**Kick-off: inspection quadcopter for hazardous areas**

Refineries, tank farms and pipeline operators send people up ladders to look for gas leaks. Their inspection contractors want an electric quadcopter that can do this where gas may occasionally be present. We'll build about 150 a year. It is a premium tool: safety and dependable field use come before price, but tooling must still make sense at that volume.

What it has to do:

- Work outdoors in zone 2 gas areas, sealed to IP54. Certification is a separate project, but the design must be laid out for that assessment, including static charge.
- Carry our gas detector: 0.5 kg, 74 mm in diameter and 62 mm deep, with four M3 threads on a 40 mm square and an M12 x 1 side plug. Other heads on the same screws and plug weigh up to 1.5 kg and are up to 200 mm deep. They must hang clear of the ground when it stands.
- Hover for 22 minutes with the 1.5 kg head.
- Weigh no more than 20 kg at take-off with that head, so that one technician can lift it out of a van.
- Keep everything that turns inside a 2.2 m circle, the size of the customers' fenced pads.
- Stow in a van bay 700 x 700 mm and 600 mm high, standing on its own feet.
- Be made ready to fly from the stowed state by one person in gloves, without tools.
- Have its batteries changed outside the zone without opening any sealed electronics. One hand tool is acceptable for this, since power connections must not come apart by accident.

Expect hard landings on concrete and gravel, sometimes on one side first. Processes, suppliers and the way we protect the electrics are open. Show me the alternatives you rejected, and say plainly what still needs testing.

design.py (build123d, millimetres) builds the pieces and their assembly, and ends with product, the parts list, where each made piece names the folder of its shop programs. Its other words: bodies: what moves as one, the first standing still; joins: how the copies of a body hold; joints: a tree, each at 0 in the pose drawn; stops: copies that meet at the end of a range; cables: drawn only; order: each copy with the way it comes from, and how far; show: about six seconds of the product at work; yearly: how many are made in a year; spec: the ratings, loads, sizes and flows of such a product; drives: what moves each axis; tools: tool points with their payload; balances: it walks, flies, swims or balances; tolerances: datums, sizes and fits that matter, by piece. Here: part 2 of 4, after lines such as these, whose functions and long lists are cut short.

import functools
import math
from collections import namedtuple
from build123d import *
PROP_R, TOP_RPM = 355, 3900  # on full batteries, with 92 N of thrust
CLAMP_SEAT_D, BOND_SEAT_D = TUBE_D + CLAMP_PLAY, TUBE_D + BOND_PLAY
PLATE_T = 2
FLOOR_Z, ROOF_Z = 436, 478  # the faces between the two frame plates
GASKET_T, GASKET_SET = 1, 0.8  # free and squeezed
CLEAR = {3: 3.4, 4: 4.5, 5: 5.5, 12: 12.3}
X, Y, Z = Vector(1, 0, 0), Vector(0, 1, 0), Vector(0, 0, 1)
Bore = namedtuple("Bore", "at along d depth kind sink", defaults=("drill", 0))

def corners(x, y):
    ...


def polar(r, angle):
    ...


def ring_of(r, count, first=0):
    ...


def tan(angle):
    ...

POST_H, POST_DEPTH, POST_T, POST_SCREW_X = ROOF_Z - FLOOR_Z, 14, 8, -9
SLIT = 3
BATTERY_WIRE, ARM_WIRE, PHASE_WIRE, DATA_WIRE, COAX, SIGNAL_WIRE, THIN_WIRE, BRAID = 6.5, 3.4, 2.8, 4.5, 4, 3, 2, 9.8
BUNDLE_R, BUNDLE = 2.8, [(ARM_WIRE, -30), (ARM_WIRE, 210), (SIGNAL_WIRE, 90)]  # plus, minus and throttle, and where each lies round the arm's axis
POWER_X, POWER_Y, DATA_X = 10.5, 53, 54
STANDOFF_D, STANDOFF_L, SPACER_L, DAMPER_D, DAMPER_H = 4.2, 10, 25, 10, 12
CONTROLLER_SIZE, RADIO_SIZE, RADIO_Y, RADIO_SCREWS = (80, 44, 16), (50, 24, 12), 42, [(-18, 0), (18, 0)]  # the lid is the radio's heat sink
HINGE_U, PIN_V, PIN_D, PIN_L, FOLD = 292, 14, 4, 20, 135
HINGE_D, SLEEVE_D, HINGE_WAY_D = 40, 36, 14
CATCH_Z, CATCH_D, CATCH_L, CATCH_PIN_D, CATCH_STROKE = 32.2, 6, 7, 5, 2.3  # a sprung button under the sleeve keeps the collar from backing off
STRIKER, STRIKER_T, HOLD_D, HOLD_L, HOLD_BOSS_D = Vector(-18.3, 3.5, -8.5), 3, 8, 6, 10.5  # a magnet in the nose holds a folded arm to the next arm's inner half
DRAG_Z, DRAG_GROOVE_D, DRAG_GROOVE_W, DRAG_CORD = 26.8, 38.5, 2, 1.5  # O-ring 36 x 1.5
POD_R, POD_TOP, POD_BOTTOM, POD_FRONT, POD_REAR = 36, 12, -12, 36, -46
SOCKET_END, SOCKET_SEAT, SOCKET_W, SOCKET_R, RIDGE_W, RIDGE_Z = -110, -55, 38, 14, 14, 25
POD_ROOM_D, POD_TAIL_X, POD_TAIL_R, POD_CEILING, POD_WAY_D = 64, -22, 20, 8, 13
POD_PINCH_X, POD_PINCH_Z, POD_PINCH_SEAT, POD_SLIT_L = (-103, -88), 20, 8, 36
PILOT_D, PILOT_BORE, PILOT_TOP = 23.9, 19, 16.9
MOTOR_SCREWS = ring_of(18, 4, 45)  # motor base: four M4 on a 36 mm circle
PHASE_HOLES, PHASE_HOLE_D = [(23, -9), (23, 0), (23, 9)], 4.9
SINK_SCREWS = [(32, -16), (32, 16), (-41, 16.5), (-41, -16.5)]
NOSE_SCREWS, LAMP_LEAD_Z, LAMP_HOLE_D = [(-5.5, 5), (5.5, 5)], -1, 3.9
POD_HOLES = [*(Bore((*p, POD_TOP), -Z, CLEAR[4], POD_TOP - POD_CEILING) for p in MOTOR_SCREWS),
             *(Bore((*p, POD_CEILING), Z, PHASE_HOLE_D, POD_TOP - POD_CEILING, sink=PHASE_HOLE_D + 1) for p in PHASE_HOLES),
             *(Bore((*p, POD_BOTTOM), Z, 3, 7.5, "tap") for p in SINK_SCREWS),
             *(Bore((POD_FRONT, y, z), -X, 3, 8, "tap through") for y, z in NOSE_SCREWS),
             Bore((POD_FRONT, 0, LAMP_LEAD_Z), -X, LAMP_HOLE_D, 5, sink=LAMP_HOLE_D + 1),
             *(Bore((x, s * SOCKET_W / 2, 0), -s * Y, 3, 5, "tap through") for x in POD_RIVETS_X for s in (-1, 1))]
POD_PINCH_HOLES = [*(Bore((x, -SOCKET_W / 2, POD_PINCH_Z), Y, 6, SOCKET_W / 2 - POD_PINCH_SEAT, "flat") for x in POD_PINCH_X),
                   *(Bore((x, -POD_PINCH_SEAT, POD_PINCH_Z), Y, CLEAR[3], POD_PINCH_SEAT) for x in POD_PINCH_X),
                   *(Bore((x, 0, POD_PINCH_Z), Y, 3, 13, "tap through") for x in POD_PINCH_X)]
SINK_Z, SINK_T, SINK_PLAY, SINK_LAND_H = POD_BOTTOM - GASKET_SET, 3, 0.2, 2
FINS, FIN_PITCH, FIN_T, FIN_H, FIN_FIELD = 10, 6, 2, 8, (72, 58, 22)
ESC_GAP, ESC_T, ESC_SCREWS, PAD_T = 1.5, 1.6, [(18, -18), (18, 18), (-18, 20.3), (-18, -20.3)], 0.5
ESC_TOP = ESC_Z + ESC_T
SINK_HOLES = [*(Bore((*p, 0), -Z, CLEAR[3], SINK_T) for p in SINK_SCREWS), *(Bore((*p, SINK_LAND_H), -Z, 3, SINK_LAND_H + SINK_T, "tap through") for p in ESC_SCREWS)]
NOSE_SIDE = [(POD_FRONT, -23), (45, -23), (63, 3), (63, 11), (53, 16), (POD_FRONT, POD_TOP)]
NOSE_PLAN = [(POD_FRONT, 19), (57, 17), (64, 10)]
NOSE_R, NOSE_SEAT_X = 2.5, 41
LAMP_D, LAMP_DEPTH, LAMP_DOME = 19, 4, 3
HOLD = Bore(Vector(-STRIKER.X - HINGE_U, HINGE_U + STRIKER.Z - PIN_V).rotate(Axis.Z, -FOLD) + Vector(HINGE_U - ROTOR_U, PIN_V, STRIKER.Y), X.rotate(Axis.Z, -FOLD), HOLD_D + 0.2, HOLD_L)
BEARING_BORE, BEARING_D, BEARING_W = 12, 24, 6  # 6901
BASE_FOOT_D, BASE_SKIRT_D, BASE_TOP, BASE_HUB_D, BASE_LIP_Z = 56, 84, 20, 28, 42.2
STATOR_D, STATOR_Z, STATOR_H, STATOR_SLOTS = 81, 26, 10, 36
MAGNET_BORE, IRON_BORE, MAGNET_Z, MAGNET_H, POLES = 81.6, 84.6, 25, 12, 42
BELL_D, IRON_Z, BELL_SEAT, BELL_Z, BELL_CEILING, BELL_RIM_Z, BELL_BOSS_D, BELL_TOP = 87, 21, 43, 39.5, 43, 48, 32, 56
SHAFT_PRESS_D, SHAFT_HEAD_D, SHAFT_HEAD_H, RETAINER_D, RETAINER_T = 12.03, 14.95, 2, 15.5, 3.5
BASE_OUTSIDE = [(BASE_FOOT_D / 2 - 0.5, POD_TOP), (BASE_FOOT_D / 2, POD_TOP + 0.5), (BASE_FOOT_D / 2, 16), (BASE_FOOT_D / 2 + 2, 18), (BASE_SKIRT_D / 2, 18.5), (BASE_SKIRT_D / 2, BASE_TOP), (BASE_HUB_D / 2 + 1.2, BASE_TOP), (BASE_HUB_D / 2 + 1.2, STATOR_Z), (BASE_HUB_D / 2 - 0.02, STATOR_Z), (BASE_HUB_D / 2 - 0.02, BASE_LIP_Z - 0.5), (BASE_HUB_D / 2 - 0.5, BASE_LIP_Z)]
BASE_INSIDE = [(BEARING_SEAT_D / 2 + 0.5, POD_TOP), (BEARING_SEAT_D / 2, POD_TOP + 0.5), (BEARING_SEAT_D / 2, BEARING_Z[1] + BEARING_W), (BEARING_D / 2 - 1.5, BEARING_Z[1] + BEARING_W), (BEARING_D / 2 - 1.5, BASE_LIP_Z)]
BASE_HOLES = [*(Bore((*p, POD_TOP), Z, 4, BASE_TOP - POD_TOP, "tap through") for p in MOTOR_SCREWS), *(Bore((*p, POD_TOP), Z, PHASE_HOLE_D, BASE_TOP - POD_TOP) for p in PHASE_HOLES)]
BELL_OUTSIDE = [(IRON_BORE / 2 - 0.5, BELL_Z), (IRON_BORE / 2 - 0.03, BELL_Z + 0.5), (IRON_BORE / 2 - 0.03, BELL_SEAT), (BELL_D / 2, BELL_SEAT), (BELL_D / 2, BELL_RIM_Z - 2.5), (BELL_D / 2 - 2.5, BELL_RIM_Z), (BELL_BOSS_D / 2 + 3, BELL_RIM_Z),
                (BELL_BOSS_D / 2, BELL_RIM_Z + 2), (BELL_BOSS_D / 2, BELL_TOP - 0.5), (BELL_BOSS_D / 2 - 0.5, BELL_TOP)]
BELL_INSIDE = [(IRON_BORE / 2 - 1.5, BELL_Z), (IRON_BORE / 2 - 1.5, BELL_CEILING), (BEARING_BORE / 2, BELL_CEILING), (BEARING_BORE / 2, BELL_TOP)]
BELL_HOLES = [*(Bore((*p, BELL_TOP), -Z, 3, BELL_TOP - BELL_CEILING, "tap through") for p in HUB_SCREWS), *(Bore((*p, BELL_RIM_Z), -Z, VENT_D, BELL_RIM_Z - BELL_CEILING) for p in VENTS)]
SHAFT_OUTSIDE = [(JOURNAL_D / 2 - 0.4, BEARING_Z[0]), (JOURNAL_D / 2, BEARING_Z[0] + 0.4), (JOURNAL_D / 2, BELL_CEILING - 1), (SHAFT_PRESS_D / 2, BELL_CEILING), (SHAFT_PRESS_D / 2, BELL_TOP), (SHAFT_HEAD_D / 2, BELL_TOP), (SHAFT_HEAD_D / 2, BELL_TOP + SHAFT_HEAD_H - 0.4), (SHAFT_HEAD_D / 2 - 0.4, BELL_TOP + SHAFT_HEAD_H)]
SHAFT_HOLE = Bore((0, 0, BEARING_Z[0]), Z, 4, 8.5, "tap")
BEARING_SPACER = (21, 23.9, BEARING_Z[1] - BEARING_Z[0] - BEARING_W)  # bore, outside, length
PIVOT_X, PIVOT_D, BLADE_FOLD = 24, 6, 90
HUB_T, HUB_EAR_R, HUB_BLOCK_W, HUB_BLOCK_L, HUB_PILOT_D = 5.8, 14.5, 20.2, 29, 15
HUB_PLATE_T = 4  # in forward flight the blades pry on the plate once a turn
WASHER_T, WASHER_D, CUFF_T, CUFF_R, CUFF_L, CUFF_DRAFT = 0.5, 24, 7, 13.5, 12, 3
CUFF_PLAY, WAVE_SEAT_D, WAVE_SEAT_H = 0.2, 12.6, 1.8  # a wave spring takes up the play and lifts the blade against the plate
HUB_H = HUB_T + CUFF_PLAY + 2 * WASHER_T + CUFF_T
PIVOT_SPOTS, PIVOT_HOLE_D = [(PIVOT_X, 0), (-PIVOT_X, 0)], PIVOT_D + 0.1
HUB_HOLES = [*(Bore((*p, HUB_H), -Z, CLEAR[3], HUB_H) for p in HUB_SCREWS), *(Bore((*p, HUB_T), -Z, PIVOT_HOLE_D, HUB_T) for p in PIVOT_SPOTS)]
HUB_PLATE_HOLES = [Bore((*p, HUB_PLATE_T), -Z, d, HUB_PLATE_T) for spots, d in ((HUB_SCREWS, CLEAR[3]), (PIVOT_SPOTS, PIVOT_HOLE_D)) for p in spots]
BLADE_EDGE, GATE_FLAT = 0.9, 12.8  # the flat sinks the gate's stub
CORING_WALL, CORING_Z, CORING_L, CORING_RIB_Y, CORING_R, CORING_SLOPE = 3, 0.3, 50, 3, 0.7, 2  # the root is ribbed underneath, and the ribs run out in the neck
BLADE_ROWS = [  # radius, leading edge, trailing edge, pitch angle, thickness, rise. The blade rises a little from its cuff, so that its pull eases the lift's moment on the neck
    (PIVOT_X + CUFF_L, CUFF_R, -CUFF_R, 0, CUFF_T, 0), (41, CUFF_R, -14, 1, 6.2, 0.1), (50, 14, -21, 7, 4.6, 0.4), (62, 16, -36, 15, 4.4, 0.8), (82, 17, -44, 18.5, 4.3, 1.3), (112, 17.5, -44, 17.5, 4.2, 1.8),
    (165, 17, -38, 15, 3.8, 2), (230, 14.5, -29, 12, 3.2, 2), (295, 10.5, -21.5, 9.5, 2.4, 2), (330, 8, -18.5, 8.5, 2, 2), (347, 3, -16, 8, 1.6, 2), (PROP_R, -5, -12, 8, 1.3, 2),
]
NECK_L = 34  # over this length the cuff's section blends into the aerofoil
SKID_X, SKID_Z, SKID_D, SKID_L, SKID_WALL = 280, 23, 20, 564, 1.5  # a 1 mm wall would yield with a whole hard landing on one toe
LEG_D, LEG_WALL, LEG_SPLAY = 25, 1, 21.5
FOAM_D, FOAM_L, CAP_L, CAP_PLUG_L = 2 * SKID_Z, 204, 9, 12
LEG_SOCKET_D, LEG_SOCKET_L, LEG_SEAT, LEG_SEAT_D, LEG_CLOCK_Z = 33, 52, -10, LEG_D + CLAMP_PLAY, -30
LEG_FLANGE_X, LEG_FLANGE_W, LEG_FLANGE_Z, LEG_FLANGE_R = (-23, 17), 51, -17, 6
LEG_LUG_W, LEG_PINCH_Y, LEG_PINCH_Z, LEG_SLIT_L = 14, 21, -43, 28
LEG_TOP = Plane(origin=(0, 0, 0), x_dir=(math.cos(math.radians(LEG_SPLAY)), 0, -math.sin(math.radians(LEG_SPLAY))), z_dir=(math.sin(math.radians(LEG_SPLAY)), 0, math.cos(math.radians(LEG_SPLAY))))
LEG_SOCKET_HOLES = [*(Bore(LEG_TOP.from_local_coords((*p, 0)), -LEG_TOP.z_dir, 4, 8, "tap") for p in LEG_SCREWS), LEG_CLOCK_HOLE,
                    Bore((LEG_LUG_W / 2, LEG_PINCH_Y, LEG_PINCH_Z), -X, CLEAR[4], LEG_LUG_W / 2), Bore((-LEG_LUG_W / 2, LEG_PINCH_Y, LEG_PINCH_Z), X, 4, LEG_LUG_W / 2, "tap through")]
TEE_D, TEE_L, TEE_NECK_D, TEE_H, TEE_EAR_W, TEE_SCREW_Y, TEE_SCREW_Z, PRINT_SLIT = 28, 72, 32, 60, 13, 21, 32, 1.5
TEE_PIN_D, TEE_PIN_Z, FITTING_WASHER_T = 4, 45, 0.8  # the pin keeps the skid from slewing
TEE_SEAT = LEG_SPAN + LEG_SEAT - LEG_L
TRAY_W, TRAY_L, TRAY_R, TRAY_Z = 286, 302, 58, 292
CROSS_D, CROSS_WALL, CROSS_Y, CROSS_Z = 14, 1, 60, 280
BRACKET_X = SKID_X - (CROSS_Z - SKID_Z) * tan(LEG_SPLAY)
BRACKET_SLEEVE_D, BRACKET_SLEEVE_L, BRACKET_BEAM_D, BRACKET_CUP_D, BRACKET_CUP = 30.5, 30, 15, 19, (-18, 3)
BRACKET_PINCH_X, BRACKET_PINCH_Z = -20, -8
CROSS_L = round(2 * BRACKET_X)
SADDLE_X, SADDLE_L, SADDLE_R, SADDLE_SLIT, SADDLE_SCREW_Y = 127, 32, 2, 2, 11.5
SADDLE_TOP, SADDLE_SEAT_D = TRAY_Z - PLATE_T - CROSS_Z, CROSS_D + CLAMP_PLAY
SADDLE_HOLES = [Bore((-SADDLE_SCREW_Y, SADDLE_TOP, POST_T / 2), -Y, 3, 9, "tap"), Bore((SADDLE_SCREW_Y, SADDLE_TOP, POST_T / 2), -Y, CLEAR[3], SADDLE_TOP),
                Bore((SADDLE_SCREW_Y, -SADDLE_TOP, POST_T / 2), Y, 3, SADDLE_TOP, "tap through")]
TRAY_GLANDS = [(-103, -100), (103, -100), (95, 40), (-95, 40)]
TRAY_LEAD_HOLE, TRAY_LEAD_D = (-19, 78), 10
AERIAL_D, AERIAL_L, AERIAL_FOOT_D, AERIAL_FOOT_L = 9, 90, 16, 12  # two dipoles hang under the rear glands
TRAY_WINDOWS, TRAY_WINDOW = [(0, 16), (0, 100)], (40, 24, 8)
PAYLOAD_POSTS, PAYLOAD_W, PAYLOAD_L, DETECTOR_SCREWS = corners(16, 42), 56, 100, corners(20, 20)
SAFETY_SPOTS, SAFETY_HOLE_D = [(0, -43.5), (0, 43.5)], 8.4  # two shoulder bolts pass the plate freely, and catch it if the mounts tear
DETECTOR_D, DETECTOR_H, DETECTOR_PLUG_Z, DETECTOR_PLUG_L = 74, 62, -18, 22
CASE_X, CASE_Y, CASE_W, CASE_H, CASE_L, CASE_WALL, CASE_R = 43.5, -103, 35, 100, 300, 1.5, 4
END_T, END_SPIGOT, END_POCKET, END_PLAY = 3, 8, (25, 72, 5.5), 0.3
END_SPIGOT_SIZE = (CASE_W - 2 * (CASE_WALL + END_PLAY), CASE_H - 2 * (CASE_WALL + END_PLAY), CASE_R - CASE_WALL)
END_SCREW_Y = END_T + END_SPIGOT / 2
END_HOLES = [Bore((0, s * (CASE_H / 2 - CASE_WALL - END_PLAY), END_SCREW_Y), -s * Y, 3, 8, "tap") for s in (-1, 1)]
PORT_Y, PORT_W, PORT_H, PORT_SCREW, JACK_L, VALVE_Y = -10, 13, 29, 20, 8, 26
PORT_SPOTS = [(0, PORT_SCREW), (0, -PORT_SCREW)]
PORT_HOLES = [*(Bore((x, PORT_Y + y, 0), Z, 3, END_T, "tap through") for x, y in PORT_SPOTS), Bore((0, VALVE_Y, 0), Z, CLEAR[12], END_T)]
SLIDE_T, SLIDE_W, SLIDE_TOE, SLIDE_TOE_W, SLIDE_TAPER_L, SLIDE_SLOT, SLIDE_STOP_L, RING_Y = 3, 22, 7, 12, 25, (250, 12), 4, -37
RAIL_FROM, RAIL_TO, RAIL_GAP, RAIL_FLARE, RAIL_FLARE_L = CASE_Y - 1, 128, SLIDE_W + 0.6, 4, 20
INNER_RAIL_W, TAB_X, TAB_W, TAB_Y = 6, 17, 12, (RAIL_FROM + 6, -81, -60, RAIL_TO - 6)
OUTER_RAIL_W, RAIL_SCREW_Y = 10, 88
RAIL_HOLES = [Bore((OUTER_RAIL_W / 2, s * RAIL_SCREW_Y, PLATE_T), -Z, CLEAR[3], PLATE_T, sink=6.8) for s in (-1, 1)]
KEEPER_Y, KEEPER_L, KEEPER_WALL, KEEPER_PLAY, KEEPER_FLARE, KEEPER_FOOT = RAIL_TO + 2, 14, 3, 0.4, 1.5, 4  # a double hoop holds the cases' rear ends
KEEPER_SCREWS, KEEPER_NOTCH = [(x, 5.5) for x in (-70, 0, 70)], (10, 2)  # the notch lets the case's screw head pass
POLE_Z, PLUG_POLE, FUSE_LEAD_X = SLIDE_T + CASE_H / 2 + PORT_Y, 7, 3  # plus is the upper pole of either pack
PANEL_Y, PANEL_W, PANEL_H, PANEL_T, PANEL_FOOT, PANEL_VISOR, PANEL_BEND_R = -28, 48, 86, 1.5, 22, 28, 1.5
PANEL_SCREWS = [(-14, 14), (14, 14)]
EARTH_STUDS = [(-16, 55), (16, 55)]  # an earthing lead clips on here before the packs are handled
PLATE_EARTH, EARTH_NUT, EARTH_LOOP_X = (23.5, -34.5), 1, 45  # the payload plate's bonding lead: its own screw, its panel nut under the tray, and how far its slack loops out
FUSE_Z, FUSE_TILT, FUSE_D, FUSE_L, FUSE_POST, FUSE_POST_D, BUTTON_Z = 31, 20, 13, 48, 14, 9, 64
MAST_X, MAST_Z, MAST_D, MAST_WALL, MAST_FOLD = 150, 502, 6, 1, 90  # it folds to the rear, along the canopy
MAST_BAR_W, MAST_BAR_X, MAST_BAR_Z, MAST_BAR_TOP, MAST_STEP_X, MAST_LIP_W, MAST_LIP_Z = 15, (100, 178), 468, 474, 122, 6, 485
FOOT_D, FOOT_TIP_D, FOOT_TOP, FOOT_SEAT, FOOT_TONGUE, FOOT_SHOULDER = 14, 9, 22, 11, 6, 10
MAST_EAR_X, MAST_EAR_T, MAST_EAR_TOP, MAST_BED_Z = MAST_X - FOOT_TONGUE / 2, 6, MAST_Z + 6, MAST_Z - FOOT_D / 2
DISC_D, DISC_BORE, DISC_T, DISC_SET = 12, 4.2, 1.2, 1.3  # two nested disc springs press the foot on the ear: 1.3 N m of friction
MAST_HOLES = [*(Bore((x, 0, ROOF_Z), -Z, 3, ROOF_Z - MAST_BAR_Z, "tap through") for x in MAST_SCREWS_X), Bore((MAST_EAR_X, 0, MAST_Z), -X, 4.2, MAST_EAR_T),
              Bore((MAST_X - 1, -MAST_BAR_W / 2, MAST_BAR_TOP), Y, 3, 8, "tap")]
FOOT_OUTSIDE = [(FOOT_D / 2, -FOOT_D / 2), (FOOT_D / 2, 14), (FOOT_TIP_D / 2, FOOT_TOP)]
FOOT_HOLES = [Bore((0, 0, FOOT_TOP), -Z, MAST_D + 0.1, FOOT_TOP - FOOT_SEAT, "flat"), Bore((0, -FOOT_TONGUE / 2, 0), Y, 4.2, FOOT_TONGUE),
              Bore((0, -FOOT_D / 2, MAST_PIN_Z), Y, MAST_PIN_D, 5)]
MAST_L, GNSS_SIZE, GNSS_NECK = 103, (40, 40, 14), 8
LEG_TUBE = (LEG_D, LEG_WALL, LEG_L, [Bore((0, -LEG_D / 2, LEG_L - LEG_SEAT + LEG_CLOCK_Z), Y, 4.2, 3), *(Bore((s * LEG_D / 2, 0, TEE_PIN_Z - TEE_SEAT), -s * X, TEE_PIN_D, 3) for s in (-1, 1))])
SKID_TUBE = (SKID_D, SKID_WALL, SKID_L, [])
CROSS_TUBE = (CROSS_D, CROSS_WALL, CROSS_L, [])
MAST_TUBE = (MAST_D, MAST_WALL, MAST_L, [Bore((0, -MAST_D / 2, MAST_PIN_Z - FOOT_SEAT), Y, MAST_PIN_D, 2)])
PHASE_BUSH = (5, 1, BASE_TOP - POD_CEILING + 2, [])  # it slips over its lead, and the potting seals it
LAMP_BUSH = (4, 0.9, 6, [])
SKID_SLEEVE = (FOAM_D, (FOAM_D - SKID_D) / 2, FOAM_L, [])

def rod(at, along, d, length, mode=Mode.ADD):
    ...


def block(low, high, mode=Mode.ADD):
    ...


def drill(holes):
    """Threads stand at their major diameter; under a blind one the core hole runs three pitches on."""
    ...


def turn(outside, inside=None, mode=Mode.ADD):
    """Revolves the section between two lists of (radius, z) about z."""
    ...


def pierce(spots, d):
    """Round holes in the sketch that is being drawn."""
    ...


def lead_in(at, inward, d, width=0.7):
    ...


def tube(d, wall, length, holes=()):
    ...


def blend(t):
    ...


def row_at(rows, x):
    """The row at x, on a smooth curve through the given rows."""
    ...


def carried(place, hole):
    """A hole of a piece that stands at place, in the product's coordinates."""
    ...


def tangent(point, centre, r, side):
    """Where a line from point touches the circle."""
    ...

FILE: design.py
def pod_plan():
    front, rear = (POD_FRONT, SOCKET_W / 2), (POD_REAR, SOCKET_W / 2)
    a, b = tangent(front, (0, 0), POD_R, 1), tangent(rear, (0, 0), POD_R, -1)
    with BuildSketch() as plan:
        with BuildLine():
            Polyline((POD_FRONT, 0), front, a)
            ThreePointArc(a, (0, POD_R), b)
            Polyline(b, rear, (POD_REAR, 0))
            mirror(about=Plane.XZ)
        make_face()
    return plan.sketch


def pod_room(inset=0):
    """Plan of the controller's room: a circle, drawn out toward the arm."""
    r, tail = POD_ROOM_D / 2 - inset, POD_TAIL_R - inset
    normal = math.degrees(math.acos((r - tail) / POD_TAIL_X))
    (ax, ay), (bx, by) = polar(r, normal), polar(tail, normal)
    with BuildSketch() as room:
        with BuildLine():
            ThreePointArc((ax, -ay), (r, 0), (ax, ay))
            Line((ax, ay), (POD_TAIL_X + bx, by))
            ThreePointArc((POD_TAIL_X + bx, by), (POD_TAIL_X - tail, 0), (POD_TAIL_X + bx, -by))
            Line((POD_TAIL_X + bx, -by), (ax, -ay))
        make_face()
    return room.sketch


def socket_section():
    half, ridge = SOCKET_W / 2, (RIDGE_W / 2, RIDGE_Z)
    centre = half - SOCKET_R
    touch = tangent(ridge, (centre, centre), SOCKET_R, -1)
    with BuildSketch(Plane.YZ.offset(SOCKET_END)) as section:
        with BuildLine():
            Polyline((0, RIDGE_Z), ridge, touch)
            RadiusArc(touch, (half, centre), SOCKET_R)
            Line((half, centre), (half, -centre))
            RadiusArc((half, -centre), (centre, -half), SOCKET_R)
            Line((centre, -half), (0, -half))
            mirror(about=Plane.YZ)
        make_face()
    return section.sketch


def make_pod():
    with BuildPart() as pod:
        with BuildSketch(Plane.XY.offset(POD_BOTTOM)):
            add(pod_plan())
        extrude(amount=POD_TOP - POD_BOTTOM)
        extrude(socket_section(), POD_REAR - SOCKET_END, dir=X)
        turn([(PILOT_D / 2, POD_TOP), (PILOT_D / 2, PILOT_TOP - 0.4), (PILOT_D / 2 - 0.4, PILOT_TOP)], [(PILOT_BORE / 2, POD_TOP), (PILOT_BORE / 2, PILOT_TOP)])
        extrude(Pos(0, 0, POD_BOTTOM) * pod_room(), POD_CEILING - POD_BOTTOM, dir=Z, mode=Mode.SUBTRACT)
        rod((SOCKET_END, 0, 0), X, CLAMP_SEAT_D, SOCKET_SEAT - SOCKET_END, Mode.SUBTRACT)
        lead_in((SOCKET_END, 0, 0), X, CLAMP_SEAT_D, 0.5)
        rod((SOCKET_SEAT, 0, 0), X, POD_WAY_D, 26, Mode.SUBTRACT)
        with BuildSketch():
            with Locations((SOCKET_END, 0)):
                SlotOverall(2 * POD_SLIT_L, SLIT)
        extrude(amount=RIDGE_Z, mode=Mode.SUBTRACT)
        drill(POD_HOLES + POD_PINCH_HOLES)
    return pod.part


FIN_X = [(k - (FINS - 1) / 2) * FIN_PITCH for k in range(FINS)]


def make_heat_sink():
    with BuildPart() as sink:
        extrude(pod_plan(), SINK_T, dir=-Z)
        with BuildSketch(Plane.XY.offset(-SINK_T)):
            with Locations(*((x, 0) for x in FIN_X)):
                Rectangle(FIN_T, 3 * POD_R)
            RectangleRounded(*FIN_FIELD, mode=Mode.INTERSECT)
        extrude(amount=FIN_H, dir=-Z)
        extrude(pod_room(SINK_PLAY), SINK_LAND_H, dir=Z)
        chamfer(sink.edges().group_by(Axis.Z)[-1], 0.5)
        drill(SINK_HOLES)
    return sink.part


def make_pod_gasket():
    with BuildPart() as gasket:
        with BuildSketch():
            add(pod_plan())
            add(pod_room(), mode=Mode.SUBTRACT)
            pierce(SINK_SCREWS, CLEAR[3])
        extrude(amount=GASKET_T, dir=Z)
    return gasket.part


def esc_blank(thickness):
    with BuildPart() as disc:
        with BuildSketch():
            add(pod_room(ESC_GAP))
            pierce(ESC_SCREWS, 3.2)
        extrude(amount=thickness)
    return disc.part


def make_motor_controller():
    return esc_blank(ESC_T)


def make_thermal_pad():
    return esc_blank(PAD_T)


def make_pod_potting():
    with BuildPart() as gel:
        extrude(Pos(0, 0, ESC_TOP) * pod_room(), POD_CEILING - ESC_TOP, dir=Z)
        drill([*(Bore((*p, ESC_TOP), Z, 5.8, 1.7) for p in ESC_SCREWS), *(Bore((*p, POD_CEILING), -Z, 7.7, 2.3) for p in MOTOR_SCREWS),
               *(Bore((*p, POD_CEILING), -Z, d, depth) for p in PHASE_HOLES for d, depth in ((PHASE_BUSH[0], 1), (PHASE_WIRE + 0.1, POD_CEILING - ESC_TOP)))])
    return gel.part


CHIN = Vector(NOSE_SIDE[2][0] - NOSE_SIDE[1][0], 0, NOSE_SIDE[2][1] - NOSE_SIDE[1][1])
LAMP = Plane(origin=Vector(NOSE_SIDE[1][0], 0, NOSE_SIDE[1][1]) + CHIN / 2, z_dir=CHIN.cross(Y) * -1)


def make_pod_nose():
    with BuildPart() as nose:
        with BuildSketch(Plane.XZ):
            Polygon(*NOSE_SIDE, align=None)
        extrude(amount=SOCKET_W, both=True)
        with BuildSketch():
            Polygon(*((x, -y) for x, y in NOSE_PLAN), *NOSE_PLAN[::-1], align=None)
        extrude(amount=SOCKET_W, both=True, mode=Mode.INTERSECT)
        fillet([e for e in nose.edges() if e.center().X > POD_FRONT + 0.1], NOSE_R)
        rod(HOLD.at + HOLD.along * 0.3, HOLD.along, HOLD_BOSS_D, HOLD_L + 1)
        drill([HOLD])
        rod(LAMP.origin + LAMP.z_dir, -LAMP.z_dir, LAMP_D + 0.4, LAMP_DEPTH + 1, Mode.SUBTRACT)
        rod((POD_FRONT, 0, LAMP_LEAD_Z - 1), X, 9, 18, Mode.SUBTRACT)
        for y, z in NOSE_SCREWS:
            drill([Bore((POD_FRONT, y, z), X, CLEAR[3] + 0.2, 10), Bore((NOSE_SEAT_X + 0.2, y, z), X, 6.4, 30)])
    return nose.part


def make_phase_bush():
    return tube(*PHASE_BUSH)


def make_lamp_bush():
    return tube(*LAMP_BUSH)


def make_motor_base():
    with BuildPart() as base:
        turn(BASE_OUTSIDE, BASE_INSIDE)
        drill(BASE_HOLES)
    return base.part


def make_rotor_bell():
    with BuildPart() as bell:
        turn(BELL_OUTSIDE, BELL_INSIDE)
        drill(BELL_HOLES)
    return bell.part


def make_motor_shaft():
    with BuildPart() as shaft:
        turn(SHAFT_OUTSIDE)
        drill([SHAFT_HOLE])
    return shaft.part


def make_bearing_spacer():
    bore, outside, length = BEARING_SPACER
    return tube(outside, (outside - bore) / 2, length)


RETAINER_HOLE = Bore((0, 0, 0), Z, CLEAR[4], RETAINER_T, sink=9)


def make_shaft_retainer():
    with BuildPart() as retainer:
        rod((0, 0, 0), Z, RETAINER_D, RETAINER_T)
        drill([RETAINER_HOLE])
    return retainer.part


# ================= Propeller =================
def make_propeller_hub():
    with BuildPart() as hub:
        with BuildSketch():
            SlotCenterToCenter(2 * PIVOT_X, 2 * HUB_EAR_R)
        extrude(amount=HUB_T)
        with BuildSketch():
            Rectangle(HUB_BLOCK_W, HUB_BLOCK_L)
        extrude(amount=HUB_H)
        turn([(HUB_PILOT_D / 2 + 0.3, 0), (HUB_PILOT_D / 2, 0.3), (HUB_PILOT_D / 2, SHAFT_HEAD_H + 0.3)], mode=Mode.SUBTRACT)
        for spot in PIVOT_SPOTS:
            rod((*spot, HUB_T), -Z, WAVE_SEAT_D, WAVE_SEAT_H, Mode.SUBTRACT)
        drill(HUB_HOLES)
    return hub.part


def make_hub_plate():
    with BuildPart() as plate:
        with BuildSketch():
            SlotCenterToCenter(2 * PIVOT_X, 2 * HUB_EAR_R)
        extrude(amount=HUB_PLATE_T)
        drill(HUB_PLATE_HOLES)
    return plate.part


def make_blade_washer():
    return tube(WASHER_D, (WASHER_D - PIVOT_D - 0.4) / 2, WASHER_T)


def blade_lines(row, hand):
    """Back, camber line and face of the aerofoil in one row, each from the leading to the trailing edge."""
    r, lead, trail, pitch, thick, rise = row
    shank = 1 - blend((r - PIVOT_X - CUFF_L) / NECK_L)
    edge = BLADE_EDGE + (thick - BLADE_EDGE) * shank
    lines = [[], [], []]
    for k in range(11):
        c = (1 - math.cos(math.pi * k / 10)) / 2
        y = lead + (trail - lead) * c
        camber = rise + y * tan(pitch) + (1 - shank) * 0.14 * (lead - trail) * c * (1 - c)
        half = (edge + (thick - edge) * 2.6 * math.sqrt(c) * (1 - c)) / 2
        draft = (1 - 2 * c) * edge / 2 * tan(CUFF_DRAFT)
        for line, side in zip(lines, (1, 0, -1)):
            line.append(Vector(r - PIVOT_X, hand * (y - abs(side) * draft), camber + side * half))
    return lines


BLADE_STATIONS = [PIVOT_X + CUFF_L, 39, 42, 46, 51, 56, 62, 70, 80, 92, 106, 122, 140, 160, 180, 200, 220, 240, 260, 280, 296, 310, 322, 332, 340, 346, 351, PROP_R]


def blade_rows():
    return [(r, *row_at(BLADE_ROWS, r)) for r in BLADE_STATIONS]


def blade_coring():
    inner = CUFF_R - CORING_WALL
    with BuildPart() as coring:
        with BuildSketch(Plane.XY.offset(CORING_Z + 1)) as plan:
            Circle(inner)
            Rectangle(CORING_L, 2 * inner, align=(Align.MIN, Align.CENTER))
            Circle(PIVOT_D / 2 + CORING_WALL, mode=Mode.SUBTRACT)
            with Locations((0, CORING_RIB_Y), (0, -CORING_RIB_Y)):
                Rectangle(CORING_L, CORING_WALL, align=(Align.MIN, Align.CENTER), mode=Mode.SUBTRACT)
            fillet(plan.vertices(), CORING_R + 0.2)
        extrude(amount=-CUFF_T - 2, taper=-1)
        split(bisect_by=Plane.XY.offset(CORING_Z).rotated((0, CORING_SLOPE, 0)), keep=Keep.BOTTOM)
        fillet([e for floor in coring.faces() if floor.normal_at().Z > 0.9 for e in floor.edges()], CORING_R)
    return coring.part


@functools.cache
def blade(hand):
    sections = []
    for row in blade_rows():
        back, camber, face = blade_lines(row, hand)
        sections.append(Wire([Edge.make_spline(back, parameters=list(range(11))), Edge.make_line(back[-1], camber[-1]), Edge.make_line(camber[-1], face[-1]),
                              Edge.make_spline(face[::-1], parameters=list(range(11))), Edge.make_line(face[0], camber[0]), Edge.make_line(camber[0], back[0])]))
    with BuildPart() as piece:
        with BuildSketch() as cuff:
            Circle(CUFF_R)
            Rectangle(2 * CUFF_L, 2 * CUFF_R, align=(Align.MIN, Align.CENTER))
            split(bisect_by=Plane.YZ.offset(-GATE_FLAT))
        extrude(cuff.sketch, CUFF_T / 2, both=True, taper=CUFF_DRAFT)
        split(bisect_by=Plane.YZ.offset(CUFF_L), keep=Keep.BOTTOM)
        add(Solid.make_loft(sections))
        add(blade_coring(), mode=Mode.SUBTRACT)
        rod((0, 0, -CUFF_T), Z, PIVOT_D + 0.2, 2 * CUFF_T, Mode.SUBTRACT)
    return piece.part


def make_blade_ccw():
    return blade(1)


def make_blade_cw():
    return blade(-1)


# ================= Landing gear =================
def leg_flange():
    with BuildSketch(Plane.XY.offset(LEG_FLANGE_Z)) as flange:
        with Locations((sum(LEG_FLANGE_X) / 2, 0)):
            RectangleRounded(LEG_FLANGE_X[1] - LEG_FLANGE_X[0], LEG_FLANGE_W, LEG_FLANGE_R)
    return flange.sketch


def leg_boss():
    with BuildSketch(Plane.XY.offset(-LEG_SOCKET_L)) as boss:
        Circle(LEG_SOCKET_D / 2)
        RectangleRounded(LEG_LUG_W, LEG_PINCH_Y + 4, 1, align=(Align.CENTER, Align.MIN))
        fillet([v for v in boss.vertices() if abs(abs(v.X) - LEG_LUG_W / 2) < 0.01 and v.Y < LEG_PINCH_Y], 4.2)
    return boss.sketch


def make_leg_socket():
    with BuildPart() as socket:
        extrude(leg_flange(), 30, dir=Z)
        split(bisect_by=LEG_TOP, keep=Keep.BOTTOM)
        extrude(leg_boss(), LEG_SOCKET_L + LEG_FLANGE_Z, dir=Z)
        turn([(LEG_SEAT_D / 2 + 0.5, -LEG_SOCKET_L), (LEG_SEAT_D / 2, -LEG_SOCKET_L + 0.5), (LEG_SEAT_D / 2, LEG_SEAT)], mode=Mode.SUBTRACT)
        with BuildSketch(Plane.XZ):
            with Locations((0, -LEG_SOCKET_L)):
                SlotOverall(2 * LEG_SLIT_L, SLIT, rotation=90)
        extrude(amount=LEG_FLANGE_W, dir=Y, mode=Mode.SUBTRACT)
        drill(LEG_SOCKET_HOLES)
    return socket.part


def make_leg_tube():
    return tube(*LEG_TUBE)


def make_skid_tube():
    return tube(*SKID_TUBE)


def make_skid_sleeve():
    return tube(*SKID_SLEEVE)


def make_skid_cap():
    with BuildPart() as cap:
        rod((0, 0, 0), Z, FOAM_D - 1, CAP_L)
        fillet(cap.edges().sort_by(Axis.Z)[-1], 6)
        turn([(SKID_D / 2 - SKID_WALL - 0.8, -CAP_PLUG_L), (SKID_D / 2 - SKID_WALL + 0.2, -CAP_PLUG_L + 2), (SKID_D / 2 - SKID_WALL + 0.2, 0)])
        turn([(5, -CAP_PLUG_L), (4.5, 3)], mode=Mode.SUBTRACT)
    return cap.part


def make_tee_fitting():
    with BuildPart() as tee:
        rod((0, -TEE_L / 2, 0), Y, TEE_D, TEE_L)
        chamfer(tee.edges().filter_by(GeomType.CIRCLE), 1.5)
        turn([(TEE_D / 2 - 1, 0), (TEE_NECK_D / 2, TEE_SEAT + 4), (TEE_NECK_D / 2, TEE_H - 1.5), (TEE_NECK_D / 2 - 1.5, TEE_H)])
        with BuildSketch(Plane.YZ) as web:
            Polygon((-TEE_L / 2 + 4, 5), (TEE_L / 2 - 4, 5), (TEE_SCREW_Y + 5, TEE_SCREW_Z + 6), (8, TEE_H - 6), (-8, TEE_H - 6), (-TEE_SCREW_Y - 5, TEE_SCREW_Z + 6), align=None)
            fillet(web.vertices(), 4)
        extrude(amount=TEE_EAR_W / 2, both=True)
        rod((0, -TEE_L / 2, 0), Y, SKID_D, TEE_L, Mode.SUBTRACT)
        for s in (-1, 1):
            lead_in(Y * s * TEE_L / 2, -s * Y, SKID_D)
        turn([(LEG_D / 2, TEE_SEAT), (LEG_D / 2, TEE_H - 0.8), (LEG_D / 2 + 0.8, TEE_H)], mode=Mode.SUBTRACT)
        block((-PRINT_SLIT / 2, -TEE_L, 0), (PRINT_SLIT / 2, TEE_L, TEE_H), Mode.SUBTRACT)
        drill([Bore((-TEE_EAR_W / 2, s * TEE_SCREW_Y, TEE_SCREW_Z), X, CLEAR[4], TEE_EAR_W + 1) for s in (-1, 1)])
        drill([Bore((-TEE_NECK_D / 2, 0, TEE_PIN_Z), X, CLEAR[4], TEE_NECK_D + 1)])
    return tee.part

# ================= Tray and batteries =================
def make_tray_bracket():
    """z runs along the leg; the cups for the cross tubes lie level."""
    level = LEG_TOP.x_dir
    with BuildPart() as bracket:
        rod((0, 0, -BRACKET_SLEEVE_L / 2), Z, BRACKET_SLEEVE_D, BRACKET_SLEEVE_L)
        chamfer(bracket.edges().filter_by(GeomType.CIRCLE), 1)
        rod((0, -CROSS_Y, 0), Y, BRACKET_BEAM_D, 2 * CROSS_Y)
        with BuildSketch(Plane.XZ):
            with Locations((BRACKET_PINCH_X + 5, BRACKET_PINCH_Z)):
                RectangleRounded(20, 11, 4)
        extrude(amount=TEE_EAR_W / 2, both=True)
        for y in (-CROSS_Y, CROSS_Y):
            mouth = Y * y + level * BRACKET_CUP[0]
            rod(mouth, level, BRACKET_CUP_D, BRACKET_CUP[1] - BRACKET_CUP[0] + 1)
            rod(mouth, level, CROSS_D + 0.3, CROSS_L / 2 - BRACKET_X - BRACKET_CUP[0] + 0.5, Mode.SUBTRACT)
        rod((0, 0, -BRACKET_SLEEVE_L), Z, LEG_D, 2 * BRACKET_SLEEVE_L, Mode.SUBTRACT)
        for s in (-1, 1):
            lead_in(Z * s * BRACKET_SLEEVE_L / 2, -s * Z, LEG_D, 0.6)
        block((-BRACKET_SLEEVE_D, -PRINT_SLIT / 2, -BRACKET_SLEEVE_L), (0, PRINT_SLIT / 2, BRACKET_SLEEVE_L), Mode.SUBTRACT)
        drill([Bore((BRACKET_PINCH_X, -TEE_EAR_W / 2, BRACKET_PINCH_Z), Y, CLEAR[4], TEE_EAR_W + 1)])
    return bracket.part


def make_cross_tube():
    return tube(*CROSS_TUBE)


def make_tray_saddle():
    with BuildPart() as saddle:
        with BuildSketch():
            RectangleRounded(SADDLE_L, 2 * SADDLE_TOP, SADDLE_R)
            Circle(SADDLE_SEAT_D / 2, mode=Mode.SUBTRACT)
            Rectangle(SADDLE_L, SADDLE_SLIT, align=(Align.MIN, Align.CENTER), mode=Mode.SUBTRACT)
        extrude(amount=POST_T)
        drill(SADDLE_HOLES)
    return saddle.part


SADDLE_SPOTS = corners(SADDLE_X, CROSS_Y)
SADDLE_SCREW_SPOTS = [(x, y + s * SADDLE_SCREW_Y) for x, y in SADDLE_SPOTS for s in (-1, 1)]
RING_SPOTS = [(s * CASE_X, CASE_Y + RING_Y) for s in (-1, 1)]
KEEPER_SPOTS = [(x, KEEPER_Y + y) for x, y in KEEPER_SCREWS]
TAB_SPOTS = [(s * TAB_X, y) for s in (-1, 1) for y in TAB_Y]
OUTER_RAILS = [Pos(s * (CASE_X + RAIL_GAP / 2), (RAIL_FROM + RAIL_TO) / 2, TRAY_Z) * Rot(0, 0, 90 - 90 * s) for s in (-1, 1)]
RAIL_SPOTS = [tuple(carried(rail, hole).at)[:2] for rail in OUTER_RAILS for hole in RAIL_HOLES]
PANEL_SPOTS = [(x, PANEL_Y + y) for x, y in PANEL_SCREWS]
CLINCH_D = 6.4


def make_tray():
    with BuildPart() as tray:
        with BuildSketch():
            RectangleRounded(TRAY_W, TRAY_L, TRAY_R)
            pierce(SADDLE_SCREW_SPOTS + KEEPER_SPOTS + TAB_SPOTS + RAIL_SPOTS + PANEL_SPOTS + PAYLOAD_POSTS, CLEAR[3])
            pierce(SAFETY_SPOTS, 5.1)
            pierce(TRAY_GLANDS, CLEAR[12])
            pierce(RING_SPOTS, CLINCH_D)
            pierce([TRAY_LEAD_HOLE], TRAY_LEAD_D)
            with Locations(*TRAY_WINDOWS):
                RectangleRounded(*TRAY_WINDOW, mode=Mode.SUBTRACT)
        extrude(amount=PLATE_T)
    return tray.part


def make_payload_plate():
    with BuildPart() as plate:
        with BuildSketch():
            RectangleRounded(PAYLOAD_W, PAYLOAD_L, 10)
            pierce(PAYLOAD_POSTS + DETECTOR_SCREWS + [PLATE_EARTH], CLEAR[3])
            pierce(SAFETY_SPOTS, SAFETY_HOLE_D)
            pierce([(0, 0)], 30)
        extrude(amount=PLATE_T)
    return plate.part


CASE_TUBE_L = CASE_L - 2 * END_T
CASE_HOLES = [Bore((0, s * CASE_H / 2, z), -s * Y, CLEAR[3], 3) for s in (-1, 1) for z in (END_SPIGOT / 2, CASE_TUBE_L - END_SPIGOT / 2)]


def make_battery_case():
    with BuildPart() as case:
        with BuildSketch():
            RectangleRounded(CASE_W, CASE_H, CASE_R)
            RectangleRounded(CASE_W - 2 * CASE_WALL, CASE_H - 2 * CASE_WALL, CASE_R - CASE_WALL, mode=Mode.SUBTRACT)
        extrude(amount=CASE_TUBE_L)
        drill(CASE_HOLES)
    return case.part


def make_battery_cap():
    with BuildPart() as cap:
        with BuildSketch():
            RectangleRounded(CASE_W, CASE_H, CASE_R)
        extrude(amount=END_T)
        with BuildSketch(Plane.XY.offset(END_T)):
            RectangleRounded(*END_SPIGOT_SIZE)
            RectangleRounded(*END_POCKET, mode=Mode.SUBTRACT)
        extrude(amount=END_SPIGOT)
        chamfer(cap.faces().sort_by(Axis.Z)[-1].outer_wire().edges(), 0.5)
        drill(END_HOLES)
    return cap.part


def make_socket_cap():
    with BuildPart() as cap:
        add(make_battery_cap())
        with BuildSketch():
            with Locations((0, PORT_Y)):
                SlotOverall(PORT_H, PORT_W, rotation=90)
        extrude(amount=END_T, mode=Mode.SUBTRACT)
        drill(PORT_HOLES)
    return cap.part


SLIDE_HOLES = [Bore((0, y, 0), Z, CLEAR[3], SLIDE_T, sink=6.8) for y in (END_SCREW_Y, CASE_L - END_SCREW_Y)]


def make_battery_slide():
    """The toe finds the rails; the shoulders stop on them with the ring bolt over its nut."""
    toe = CASE_L + SLIDE_TOE
    half = [(SLIDE_W / 2, RING_Y - 9), (SLIDE_W / 2, toe - SLIDE_TAPER_L), (SLIDE_TOE_W / 2, toe)]
    with BuildPart() as slide:
        with BuildSketch() as plan:
            Polygon(*half, *((-x, y) for x, y in half[::-1]), align=None)
            fillet(plan.vertices().group_by(Axis.Y)[0], 9)
            fillet(plan.vertices().group_by(Axis.Y)[-1], 3)
            with Locations((0, RAIL_FROM - CASE_Y - 0.1)):
                RectangleRounded(CASE_W, SLIDE_STOP_L, 1, align=(Align.CENTER, Align.MAX))
            with Locations((0, CASE_L / 2)):
                SlotOverall(*SLIDE_SLOT, rotation=90, mode=Mode.SUBTRACT)
            pierce([(0, RING_Y)], CLEAR[5])
        extrude(amount=SLIDE_T)
        drill(SLIDE_HOLES)
    return slide.part


def make_inner_rail():
    edge = CASE_X - RAIL_GAP / 2
    back = edge - INNER_RAIL_W
    with BuildPart() as rail:
        with BuildSketch() as plan:
            Polygon((back, RAIL_FROM), (edge - RAIL_FLARE, RAIL_FROM), (edge, RAIL_FROM + RAIL_FLARE_L), (edge, RAIL_TO), (back, RAIL_TO), align=None)
            with Locations(*((back, y) for y in TAB_Y)):
                Rectangle(back - TAB_X + TAB_W / 2 - 1, TAB_W, align=(Align.MAX, Align.CENTER))
            fillet(plan.vertices().group_by(Axis.X)[0], 3)
            pierce([(TAB_X, y) for y in TAB_Y], CLEAR[3])
        extrude(amount=PLATE_T)
    return rail.part


def make_outer_rail():
    end = (RAIL_TO - RAIL_FROM) / 2
    half = [(OUTER_RAIL_W, end), (RAIL_FLARE, end), (0, end - RAIL_FLARE_L)]
    with BuildPart() as rail:
        with BuildSketch():
            Polygon(*half, *((x, -y) for x, y in half[::-1]), align=None)
        extrude(amount=PLATE_T)
        drill(RAIL_HOLES)
    return rail.part


def make_battery_keeper():
    """Its web braces the hoops and carries the four battery leads."""
    w, h = CASE_W + 2 * KEEPER_PLAY, SLIDE_T + CASE_H + KEEPER_PLAY
    top, standing = h + KEEPER_NOTCH[1] + KEEPER_WALL, (Align.CENTER, Align.MIN)
    with BuildPart() as keeper:
        with BuildSketch(Plane.XZ) as front:
            Rectangle(2 * (CASE_X + KEEPER_WALL) + w, top, align=standing)
            fillet(front.vertices().group_by(Axis.Y)[-1], KEEPER_WALL)
            Rectangle(2 * KEEPER_SCREWS[-1][0] + 11, KEEPER_FOOT, align=standing)
        extrude(amount=-KEEPER_L)
        for x in (-CASE_X, CASE_X):
            block((x - w / 2, 0, 0), (x + w / 2, KEEPER_L, h), Mode.SUBTRACT)
            block((x - KEEPER_NOTCH[0] / 2, 0, h), (x + KEEPER_NOTCH[0] / 2, KEEPER_L, h + KEEPER_NOTCH[1]), Mode.SUBTRACT)
            with BuildSketch(Plane.XZ):
                with Locations((x, 0)):
                    Rectangle(w + 2 * KEEPER_FLARE, 2 * (h + KEEPER_FLARE))
            extrude(amount=-KEEPER_L / 2, taper=20, mode=Mode.SUBTRACT)
        side = CASE_X - w / 2 - KEEPER_WALL
        block((-side, 0, KEEPER_FOOT), (side, KEEPER_L - KEEPER_WALL, top), Mode.SUBTRACT)
        drill([*(Bore((*p, 0), Z, CLEAR[3] + 0.2, KEEPER_FOOT) for p in KEEPER_SCREWS),
               *(Bore((s * x, 0, POLE_Z + s * z), Y, BATTERY_WIRE + 0.7, KEEPER_L) for s in (-1, 1) for x, z in ((POWER_X, PLUG_POLE), (FUSE_LEAD_X, -PLUG_POLE)))])
    return keeper.part


FUSE_POSTS = [(x, FUSE_Z + z) for x, z in ring_of(FUSE_POST, 2, -FUSE_TILT)]
PANEL_FACE_HOLES = [*((p, FUSE_POST_D + 0.4) for p in FUSE_POSTS), *((p, CLEAR[4]) for p in EARTH_STUDS), ((0, FUSE_Z), CLEAR[3]), ((0, BUTTON_Z), 7.2)]


def make_fuse_panel():
    with BuildPart() as panel:
        with BuildSketch(Plane.YZ) as section:
            Polygon((PANEL_FOOT, 0), (PANEL_FOOT, PANEL_T), (PANEL_T, PANEL_T), (PANEL_T, PANEL_H), (-PANEL_VISOR, PANEL_H), (-PANEL_VISOR, PANEL_H - PANEL_T), (0, PANEL_H - PANEL_T), (0, 0), align=None)
            for spots, r in ((((0, 0), (PANEL_T, PANEL_H)), PANEL_BEND_R + PANEL_T), (((PANEL_T, PANEL_T), (0, PANEL_H - PANEL_T)), PANEL_BEND_R)):
                fillet([v for v in section.vertices() if any(math.dist((v.X, v.Y), p) < 0.01 for p in spots)], r)
        extrude(amount=PANEL_W / 2, both=True)
        drill([*(Bore((x, 0, z), Y, d, 2) for (x, z), d in PANEL_FACE_HOLES), *(Bore((*p, 0), Z, CLEAR[3], 2) for p in PANEL_SCREWS)])
    return panel.part


# ================= GNSS mast =================
def mast_side():
    (start, end), inboard, outboard = MAST_BAR_X, MAST_EAR_X - MAST_EAR_T, MAST_EAR_X + FOOT_TONGUE + 1
    with BuildSketch(Plane.XZ) as side:
        Polygon((start, MAST_BAR_Z), (end, MAST_BAR_Z), (end, MAST_LIP_Z), (end - MAST_LIP_W, MAST_LIP_Z), (end - MAST_LIP_W, MAST_BAR_TOP), (outboard, MAST_BAR_TOP), (outboard, MAST_EAR_TOP), (inboard, MAST_EAR_TOP),
                (inboard, MAST_BAR_TOP), (MAST_STEP_X + 4, MAST_BAR_TOP), (MAST_STEP_X, ROOF_Z), (start, ROOF_Z), align=None)
        fillet([v for v in side.vertices() if v.Y == MAST_BAR_TOP], 2.2)
        fillet([v for v in side.vertices() if v.Y == MAST_LIP_Z or v.X == end], 2)
    return side.sketch


def make_mast_bracket():
    with BuildPart() as bracket:
        extrude(mast_side(), MAST_BAR_W / 2, both=True)
        block((MAST_EAR_X, -MAST_BAR_W, MAST_BED_Z), (MAST_BAR_X[1], MAST_BAR_W, MAST_EAR_TOP), Mode.SUBTRACT)
        drill(MAST_HOLES)
    return bracket.part


def make_mast_foot():
    r = FOOT_D / 2
    with BuildPart() as foot:
        turn(FOOT_OUTSIDE)
        for y in (-FOOT_TONGUE / 2 - r, FOOT_TONGUE / 2):
            block((-r, y, -r), (r, y + r, FOOT_SHOULDER), Mode.SUBTRACT)
        with BuildSketch(Plane.XZ):  # the toe is rounded so that it folds; the square heel stops it upright
            Polygon((0, -r - 1), (r + 1, -r - 1), (r + 1, -0.5), (0, -0.5), align=None)
            Circle(r, mode=Mode.SUBTRACT)
        extrude(amount=r, both=True, mode=Mode.SUBTRACT)
        drill(FOOT_HOLES)
    return foot.part


def make_mast_tube():
    return tube(*MAST_TUBE)


# ================= Standard parts and bought units =================
def hexagon(across, z, height, mode=Mode.ADD):
    with BuildSketch(Plane.XY.offset(z)) as section:
        RegularPolygon(across / 2, 6, major_radius=False)
    extrude(section.sketch, height, mode=mode)


@functools.cache
def make_screw(norm, d, length):
    """ISO 4762 cap, ISO 7380 button, ISO 10642 countersunk or ISO 4026 set screw."""
    r, tip = d / 2, 0.12 * d
    shank = [(r - tip, -length), (r, -length + tip)]
    cap = {3: 2.75, 4: 3.5}[d]
    head, key, deep = {
        "ISO4762": ([(r, 0), (cap, 0), (cap, 0.9 * d), (0.9 * cap, d)], {3: 2.5, 4: 3}[d], d / 2),
        "ISO7380": ([(r, 0), (0.95 * d, 0), (0.95 * d, 0.08 * d), (0.86 * d, 0.22 * d), (0.66 * d, 0.41 * d), (0.39 * d, 0.55 * d)], {3: 2, 4: 2.5}[d], d / 3),
        "ISO10642": ([(r, -0.62 * d), (1.12 * d, 0)], {3: 2, 4: 2.5}[d], 0.44 * d),
        "ISO4026": ([(r, 0)], 2, 2),
    }[norm]
    with BuildPart() as screw:
        turn(shank + head)
        hexagon(key, head[-1][1] - deep, deep, Mode.SUBTRACT)
    return screw.part


def make_nut(d, across, height, collar=0):
    with BuildPart() as nut:
        hexagon(across, 0, height)
        if collar:
            turn([(0.47 * across, height), (0.4 * across, height + collar)])
        rod((0, 0, 0), Z, d, height + collar, Mode.SUBTRACT)
    return nut.part


GLAND_THREAD, GLAND_NUT = 6, (12, 15, 3)
GLAND_SIZE = {12: (14, 18, [(BATTERY_WIRE, (0, 0))]), 16: (18, 21, [(d, polar(BUNDLE_R, angle)) for d, angle in BUNDLE])}  # across flats, height, the wires that it takes


def make_gland(d):
    across, height, wires = GLAND_SIZE[d]
    with BuildPart() as gland:
        turn([(d / 2, -GLAND_THREAD), (d / 2, height - 4), (across / 2 - 0.2, height - 4), (across / 2 - 2, height)])
        hexagon(across, 0, 3)
        hexagon(across, 6, height - 10)
        for wire, spot in wires:
            rod((*spot, -GLAND_THREAD), Z, wire + 0.1, height + GLAND_THREAD, Mode.SUBTRACT)
    return gland.part


STUD_L = 6


def make_stud_post(length, rubber):
    """M3 stud below, M3 thread above: a hexagonal spacer or a rubber mount."""
    with BuildPart() as post:
        if rubber:
            turn([(DAMPER_D / 2, 0), (DAMPER_D / 2, 2), (DAMPER_D / 2 - 1, length / 2), (DAMPER_D / 2, length - 2), (DAMPER_D / 2, length)])
        else:
            hexagon(5.5, 0, length)
        rod((0, 0, 0), -Z, 3, STUD_L)
        rod((0, 0, length), -Z, 3, 7, Mode.SUBTRACT)
    return post.part


def make_clinch_nut():
    with BuildPart() as nut:
        turn([(CLINCH_D / 2, -0.9), (CLINCH_D / 2, 0), (4.35, 0), (4.35, 2)], [(2.5, -0.9), (2.5, 2)])
    return nut.part


def make_dowel():
    with BuildPart() as pin:
        turn([(PIN_D / 2 - 0.4, 0), (PIN_D / 2, 0.4), (PIN_D / 2, PIN_L - 0.4), (PIN_D / 2 - 0.4, PIN_L)])
    return pin.part


def make_disc(d, height):
    with BuildPart() as disc:
        rod((0, 0, 0), Z, d, height)
        chamfer(disc.edges().filter_by(GeomType.CIRCLE), 0.2)
    return disc.part


def make_catch_body():
    with BuildPart() as body:
        rod((0, 0, 0), -Z, CATCH_D, CATCH_L)
        rod((0, 0, 0), -Z, CATCH_PIN_D + 0.05, CATCH_L - 1, Mode.SUBTRACT)
    return body.part


def make_catch_button():
    r = CATCH_PIN_D / 2
    with BuildPart() as button:
        turn([(r, CATCH_STROKE - CATCH_L + 1), (r, CATCH_STROKE - 0.6), (r - 0.6, CATCH_STROKE)])
    return button.part


def make_disc_springs():
    with BuildPart() as springs:
        turn([(DISC_D / 2, 0), (DISC_D / 2, DISC_T)], [(DISC_BORE / 2, DISC_SET - DISC_T), (DISC_BORE / 2, DISC_SET)])
    return springs.part


def make_o_ring():
    with BuildPart() as ring:
        Torus((SLEEVE_D + DRAG_CORD) / 2, DRAG_CORD / 2)
    return ring.part


def make_bearing_ring(outer):
    """Balls and seals go with the outer ring, and run in the inner ring's groove."""
    race = lambda r: [(r, 1.6), (r - 0.6, 2.4), (r - 0.6, BEARING_W - 2.4), (r, BEARING_W - 1.6)]
    with BuildPart() as ring:
        if outer:
            turn([(BEARING_D / 2, 0), (BEARING_D / 2, BEARING_W)], [(10.2, 0), (10.2, 0.3), (7.95, 0.3), *race(7.95), (7.95, BEARING_W - 0.3), (10.2, BEARING_W - 0.3), (10.2, BEARING_W)])
        else:
            turn([(7.92, 0), *race(7.92), (7.92, BEARING_W)], [(BEARING_BORE / 2, 0), (BEARING_BORE / 2, BEARING_W)])
    return ring.part


WINDING = 3  # overhang of the coils


def make_stator():
    with BuildPart() as stator:
        with BuildSketch(Plane.XY.offset(STATOR_Z)):
            Circle(STATOR_D / 2)
            with PolarLocations(STATOR_D / 2, STATOR_SLOTS):
                Rectangle(4, 1.6, mode=Mode.SUBTRACT)
            Circle(BASE_HUB_D / 2, mode=Mode.SUBTRACT)
        extrude(amount=STATOR_H)
        low, high = STATOR_Z - WINDING, STATOR_Z + STATOR_H + WINDING
        turn([(36.5, low), (38, low + 1.5), (38, high - 1.5), (36.5, high)], [(21.5, low), (20, low + 1.5), (20, high - 1.5), (21.5, high)])
    return stator.part


def make_magnet_ring():
    with BuildPart() as ring:
        turn([(BELL_D / 2, IRON_Z), (BELL_D / 2, BELL_SEAT)], [(IRON_BORE / 2, IRON_Z), (IRON_BORE / 2, BELL_SEAT)])
        with BuildSketch(Plane.XY.offset(MAGNET_Z)):
            Circle(IRON_BORE / 2 + 0.1)
            Circle(MAGNET_BORE / 2, mode=Mode.SUBTRACT)
            with PolarLocations(MAGNET_BORE / 2, POLES):
                Rectangle(6, 1, mode=Mode.SUBTRACT)
        extrude(amount=MAGNET_H)
    return ring.part


SHOULDER_L, BOLT_THREAD_L = HUB_H + HUB_PLATE_T, 7  # the nut seats on the shoulder, and so can't pinch the blade


def make_blade_bolt():
    with BuildPart() as bolt:
        turn([(2, -SHOULDER_L - BOLT_THREAD_L), (2.5, -SHOULDER_L - BOLT_THREAD_L + 0.5), (2.5, -SHOULDER_L), (PIVOT_D / 2, -SHOULDER_L), (PIVOT_D / 2, 0), (5, 0), (5, 2.4), (4.4, 3)])
        hexagon(3, 0.8, 2.2, Mode.SUBTRACT)
    return bolt.part


def make_lamp():
    with BuildPart() as lamp:
        rod((0, 0, -LAMP_DEPTH), Z, LAMP_D, LAMP_DEPTH + LAMP_DOME)
        fillet(lamp.edges().sort_by(Axis.Z)[-1], LAMP_DOME)
    return lamp.part


def make_ring_bolt():
    with BuildPart() as bolt:
        turn([(2.5, -9), (2.5, 0), (5, 0), (5, 1.5), (3, 4.5)])
        with Locations(Pos(0, 0, 13) * Rot(90, 0, 0)):
            Torus(9.5, 2.2)
    return bolt.part


def make_housing(size, r):
    """A boxed unit that stands on z = 0."""
    with BuildPart() as unit:
        with BuildSketch():
            RectangleRounded(size[0], size[1], r)
        extrude(amount=size[2])
        chamfer(unit.edges().filter_by(Plane.XY), 1.2)
    return unit.part


def make_radio():
    with BuildPart() as radio:
        add(make_housing(RADIO_SIZE, 2))
        drill([Bore((*p, 0), Z, 3, 6) for p in RADIO_SCREWS])
    return radio.part


def make_gnss_head():
    with BuildPart() as head:
        add(make_housing(GNSS_SIZE, 5))
        turn([(4.2, -GNSS_NECK), (5, 0)], [(MAST_D / 2 + 0.05, -GNSS_NECK), (MAST_D / 2 + 0.05, 0)])
    return head.part


def make_lid_fitting(arm):
    """An M12 bulkhead fitting: a vent, or an elbow plug of that length."""
    with BuildPart() as fitting:
        rod((0, 0, 0), -Z, 12, GLAND_THREAD)
        hexagon(15, 0, 3)
        turn([(6, 3), (6, 8), (5, 9)] if arm else [(7, 3), (7, 6), (6, 7)])
        if arm:
            rod((0, 0, 6), X, 5.5, arm)
    return fitting.part


def make_aerial():
    with BuildPart() as aerial:
        turn([(AERIAL_FOOT_D / 2, 0), (AERIAL_FOOT_D / 2, AERIAL_FOOT_L), (AERIAL_D / 2, AERIAL_FOOT_L + 6), (AERIAL_D / 2, AERIAL_L)])
        fillet(aerial.edges().sort_by(Axis.Z)[-1], 3)
        rod((0, 0, 0), Z, 12, GLAND_THREAD, Mode.SUBTRACT)
    return aerial.part


def make_detector_plug():
    with BuildPart() as plug:
        turn([(6, -GLAND_THREAD), (6, 0), (7.5, 0), (7.5, 10), (6, 11), (4, DETECTOR_PLUG_L)])
    return plug.part


def make_grommet(hole, sheet, bore):
    with BuildPart() as grommet:
        turn([(hole / 2 + 1.5, -1.5), (hole / 2 + 1.5, 0), (hole / 2, 0), (hole / 2, sheet), (hole / 2 + 1.5, sheet), (hole / 2 + 1.5, sheet + 1.5)], [(bore / 2, -1.5), (bore / 2, sheet + 1.5)])
    return grommet.part


SOCKET_FLANGE, SOCKET_DEPTH, PLUG_L, PLUG_NOSE, PLUG_EAR_T = 2, 12, 20, 9, 3


def plug_key(grown=0):
    w, h = 4 + grown, 10 + grown
    with BuildSketch() as key:
        Polygon((-w, -h), (w, -h), (w, h - 2.5), (w - 2.5, h), (-w, h), align=None)
    return key.sketch


def make_battery_socket():
    with BuildPart() as socket:
        with BuildSketch():
            RectangleRounded(18, 2 * PORT_SCREW + 8, 3)
            pierce(PORT_SPOTS, CLEAR[3])
        extrude(amount=SOCKET_FLANGE)
        with BuildSketch():
            SlotOverall(PORT_H - 0.4, PORT_W - 0.4, rotation=90)
        extrude(amount=-SOCKET_DEPTH)
        extrude(Pos(0, 0, SOCKET_FLANGE) * plug_key(), PLUG_NOSE + 0.5, dir=-Z, mode=Mode.SUBTRACT)
    return socket.part


def make_battery_plug():
    with BuildPart() as plug:
        add(make_housing((14, 28, PLUG_L), 4))
        extrude(plug_key(-0.1), PLUG_NOSE, dir=-Z)
        with BuildSketch(Plane.XY.offset(JACK_L)):
            RectangleRounded(10, 2 * PORT_SCREW + 8, 3)
            pierce(PORT_SPOTS, CLEAR[3])
        extrude(amount=PLUG_EAR_T)
    return plug.part


def make_fuse_holder():
    with BuildPart() as holder:
        rod((-FUSE_L / 2, 0, FUSE_D / 2 + 1), X, FUSE_D, FUSE_L)
        chamfer(holder.edges().filter_by(GeomType.CIRCLE), 1)
        block((-FUSE_L / 2 + 4, -5, 0), (FUSE_L / 2 - 4, 5, FUSE_D / 2))
        for s in (-1, 1):
            rod((s * (FUSE_L / 2 - 1), 0, FUSE_D / 2 + 1), -s * X, FUSE_D + 1.6, 7)
            rod((s * FUSE_POST, 0, 0), -Z, FUSE_POST_D, 10)
        rod((0, 0, 0), Z, 3, 6, Mode.SUBTRACT)
    return holder.part


BUTTON_BACK = 14


def make_button():
    with BuildPart() as button:
        turn([(3.5, -BUTTON_BACK), (3.5, 0), (5.5, 0), (5.5, 2), (3.5, 3), (3.5, 5), (3, 5.5)])
    return button.part
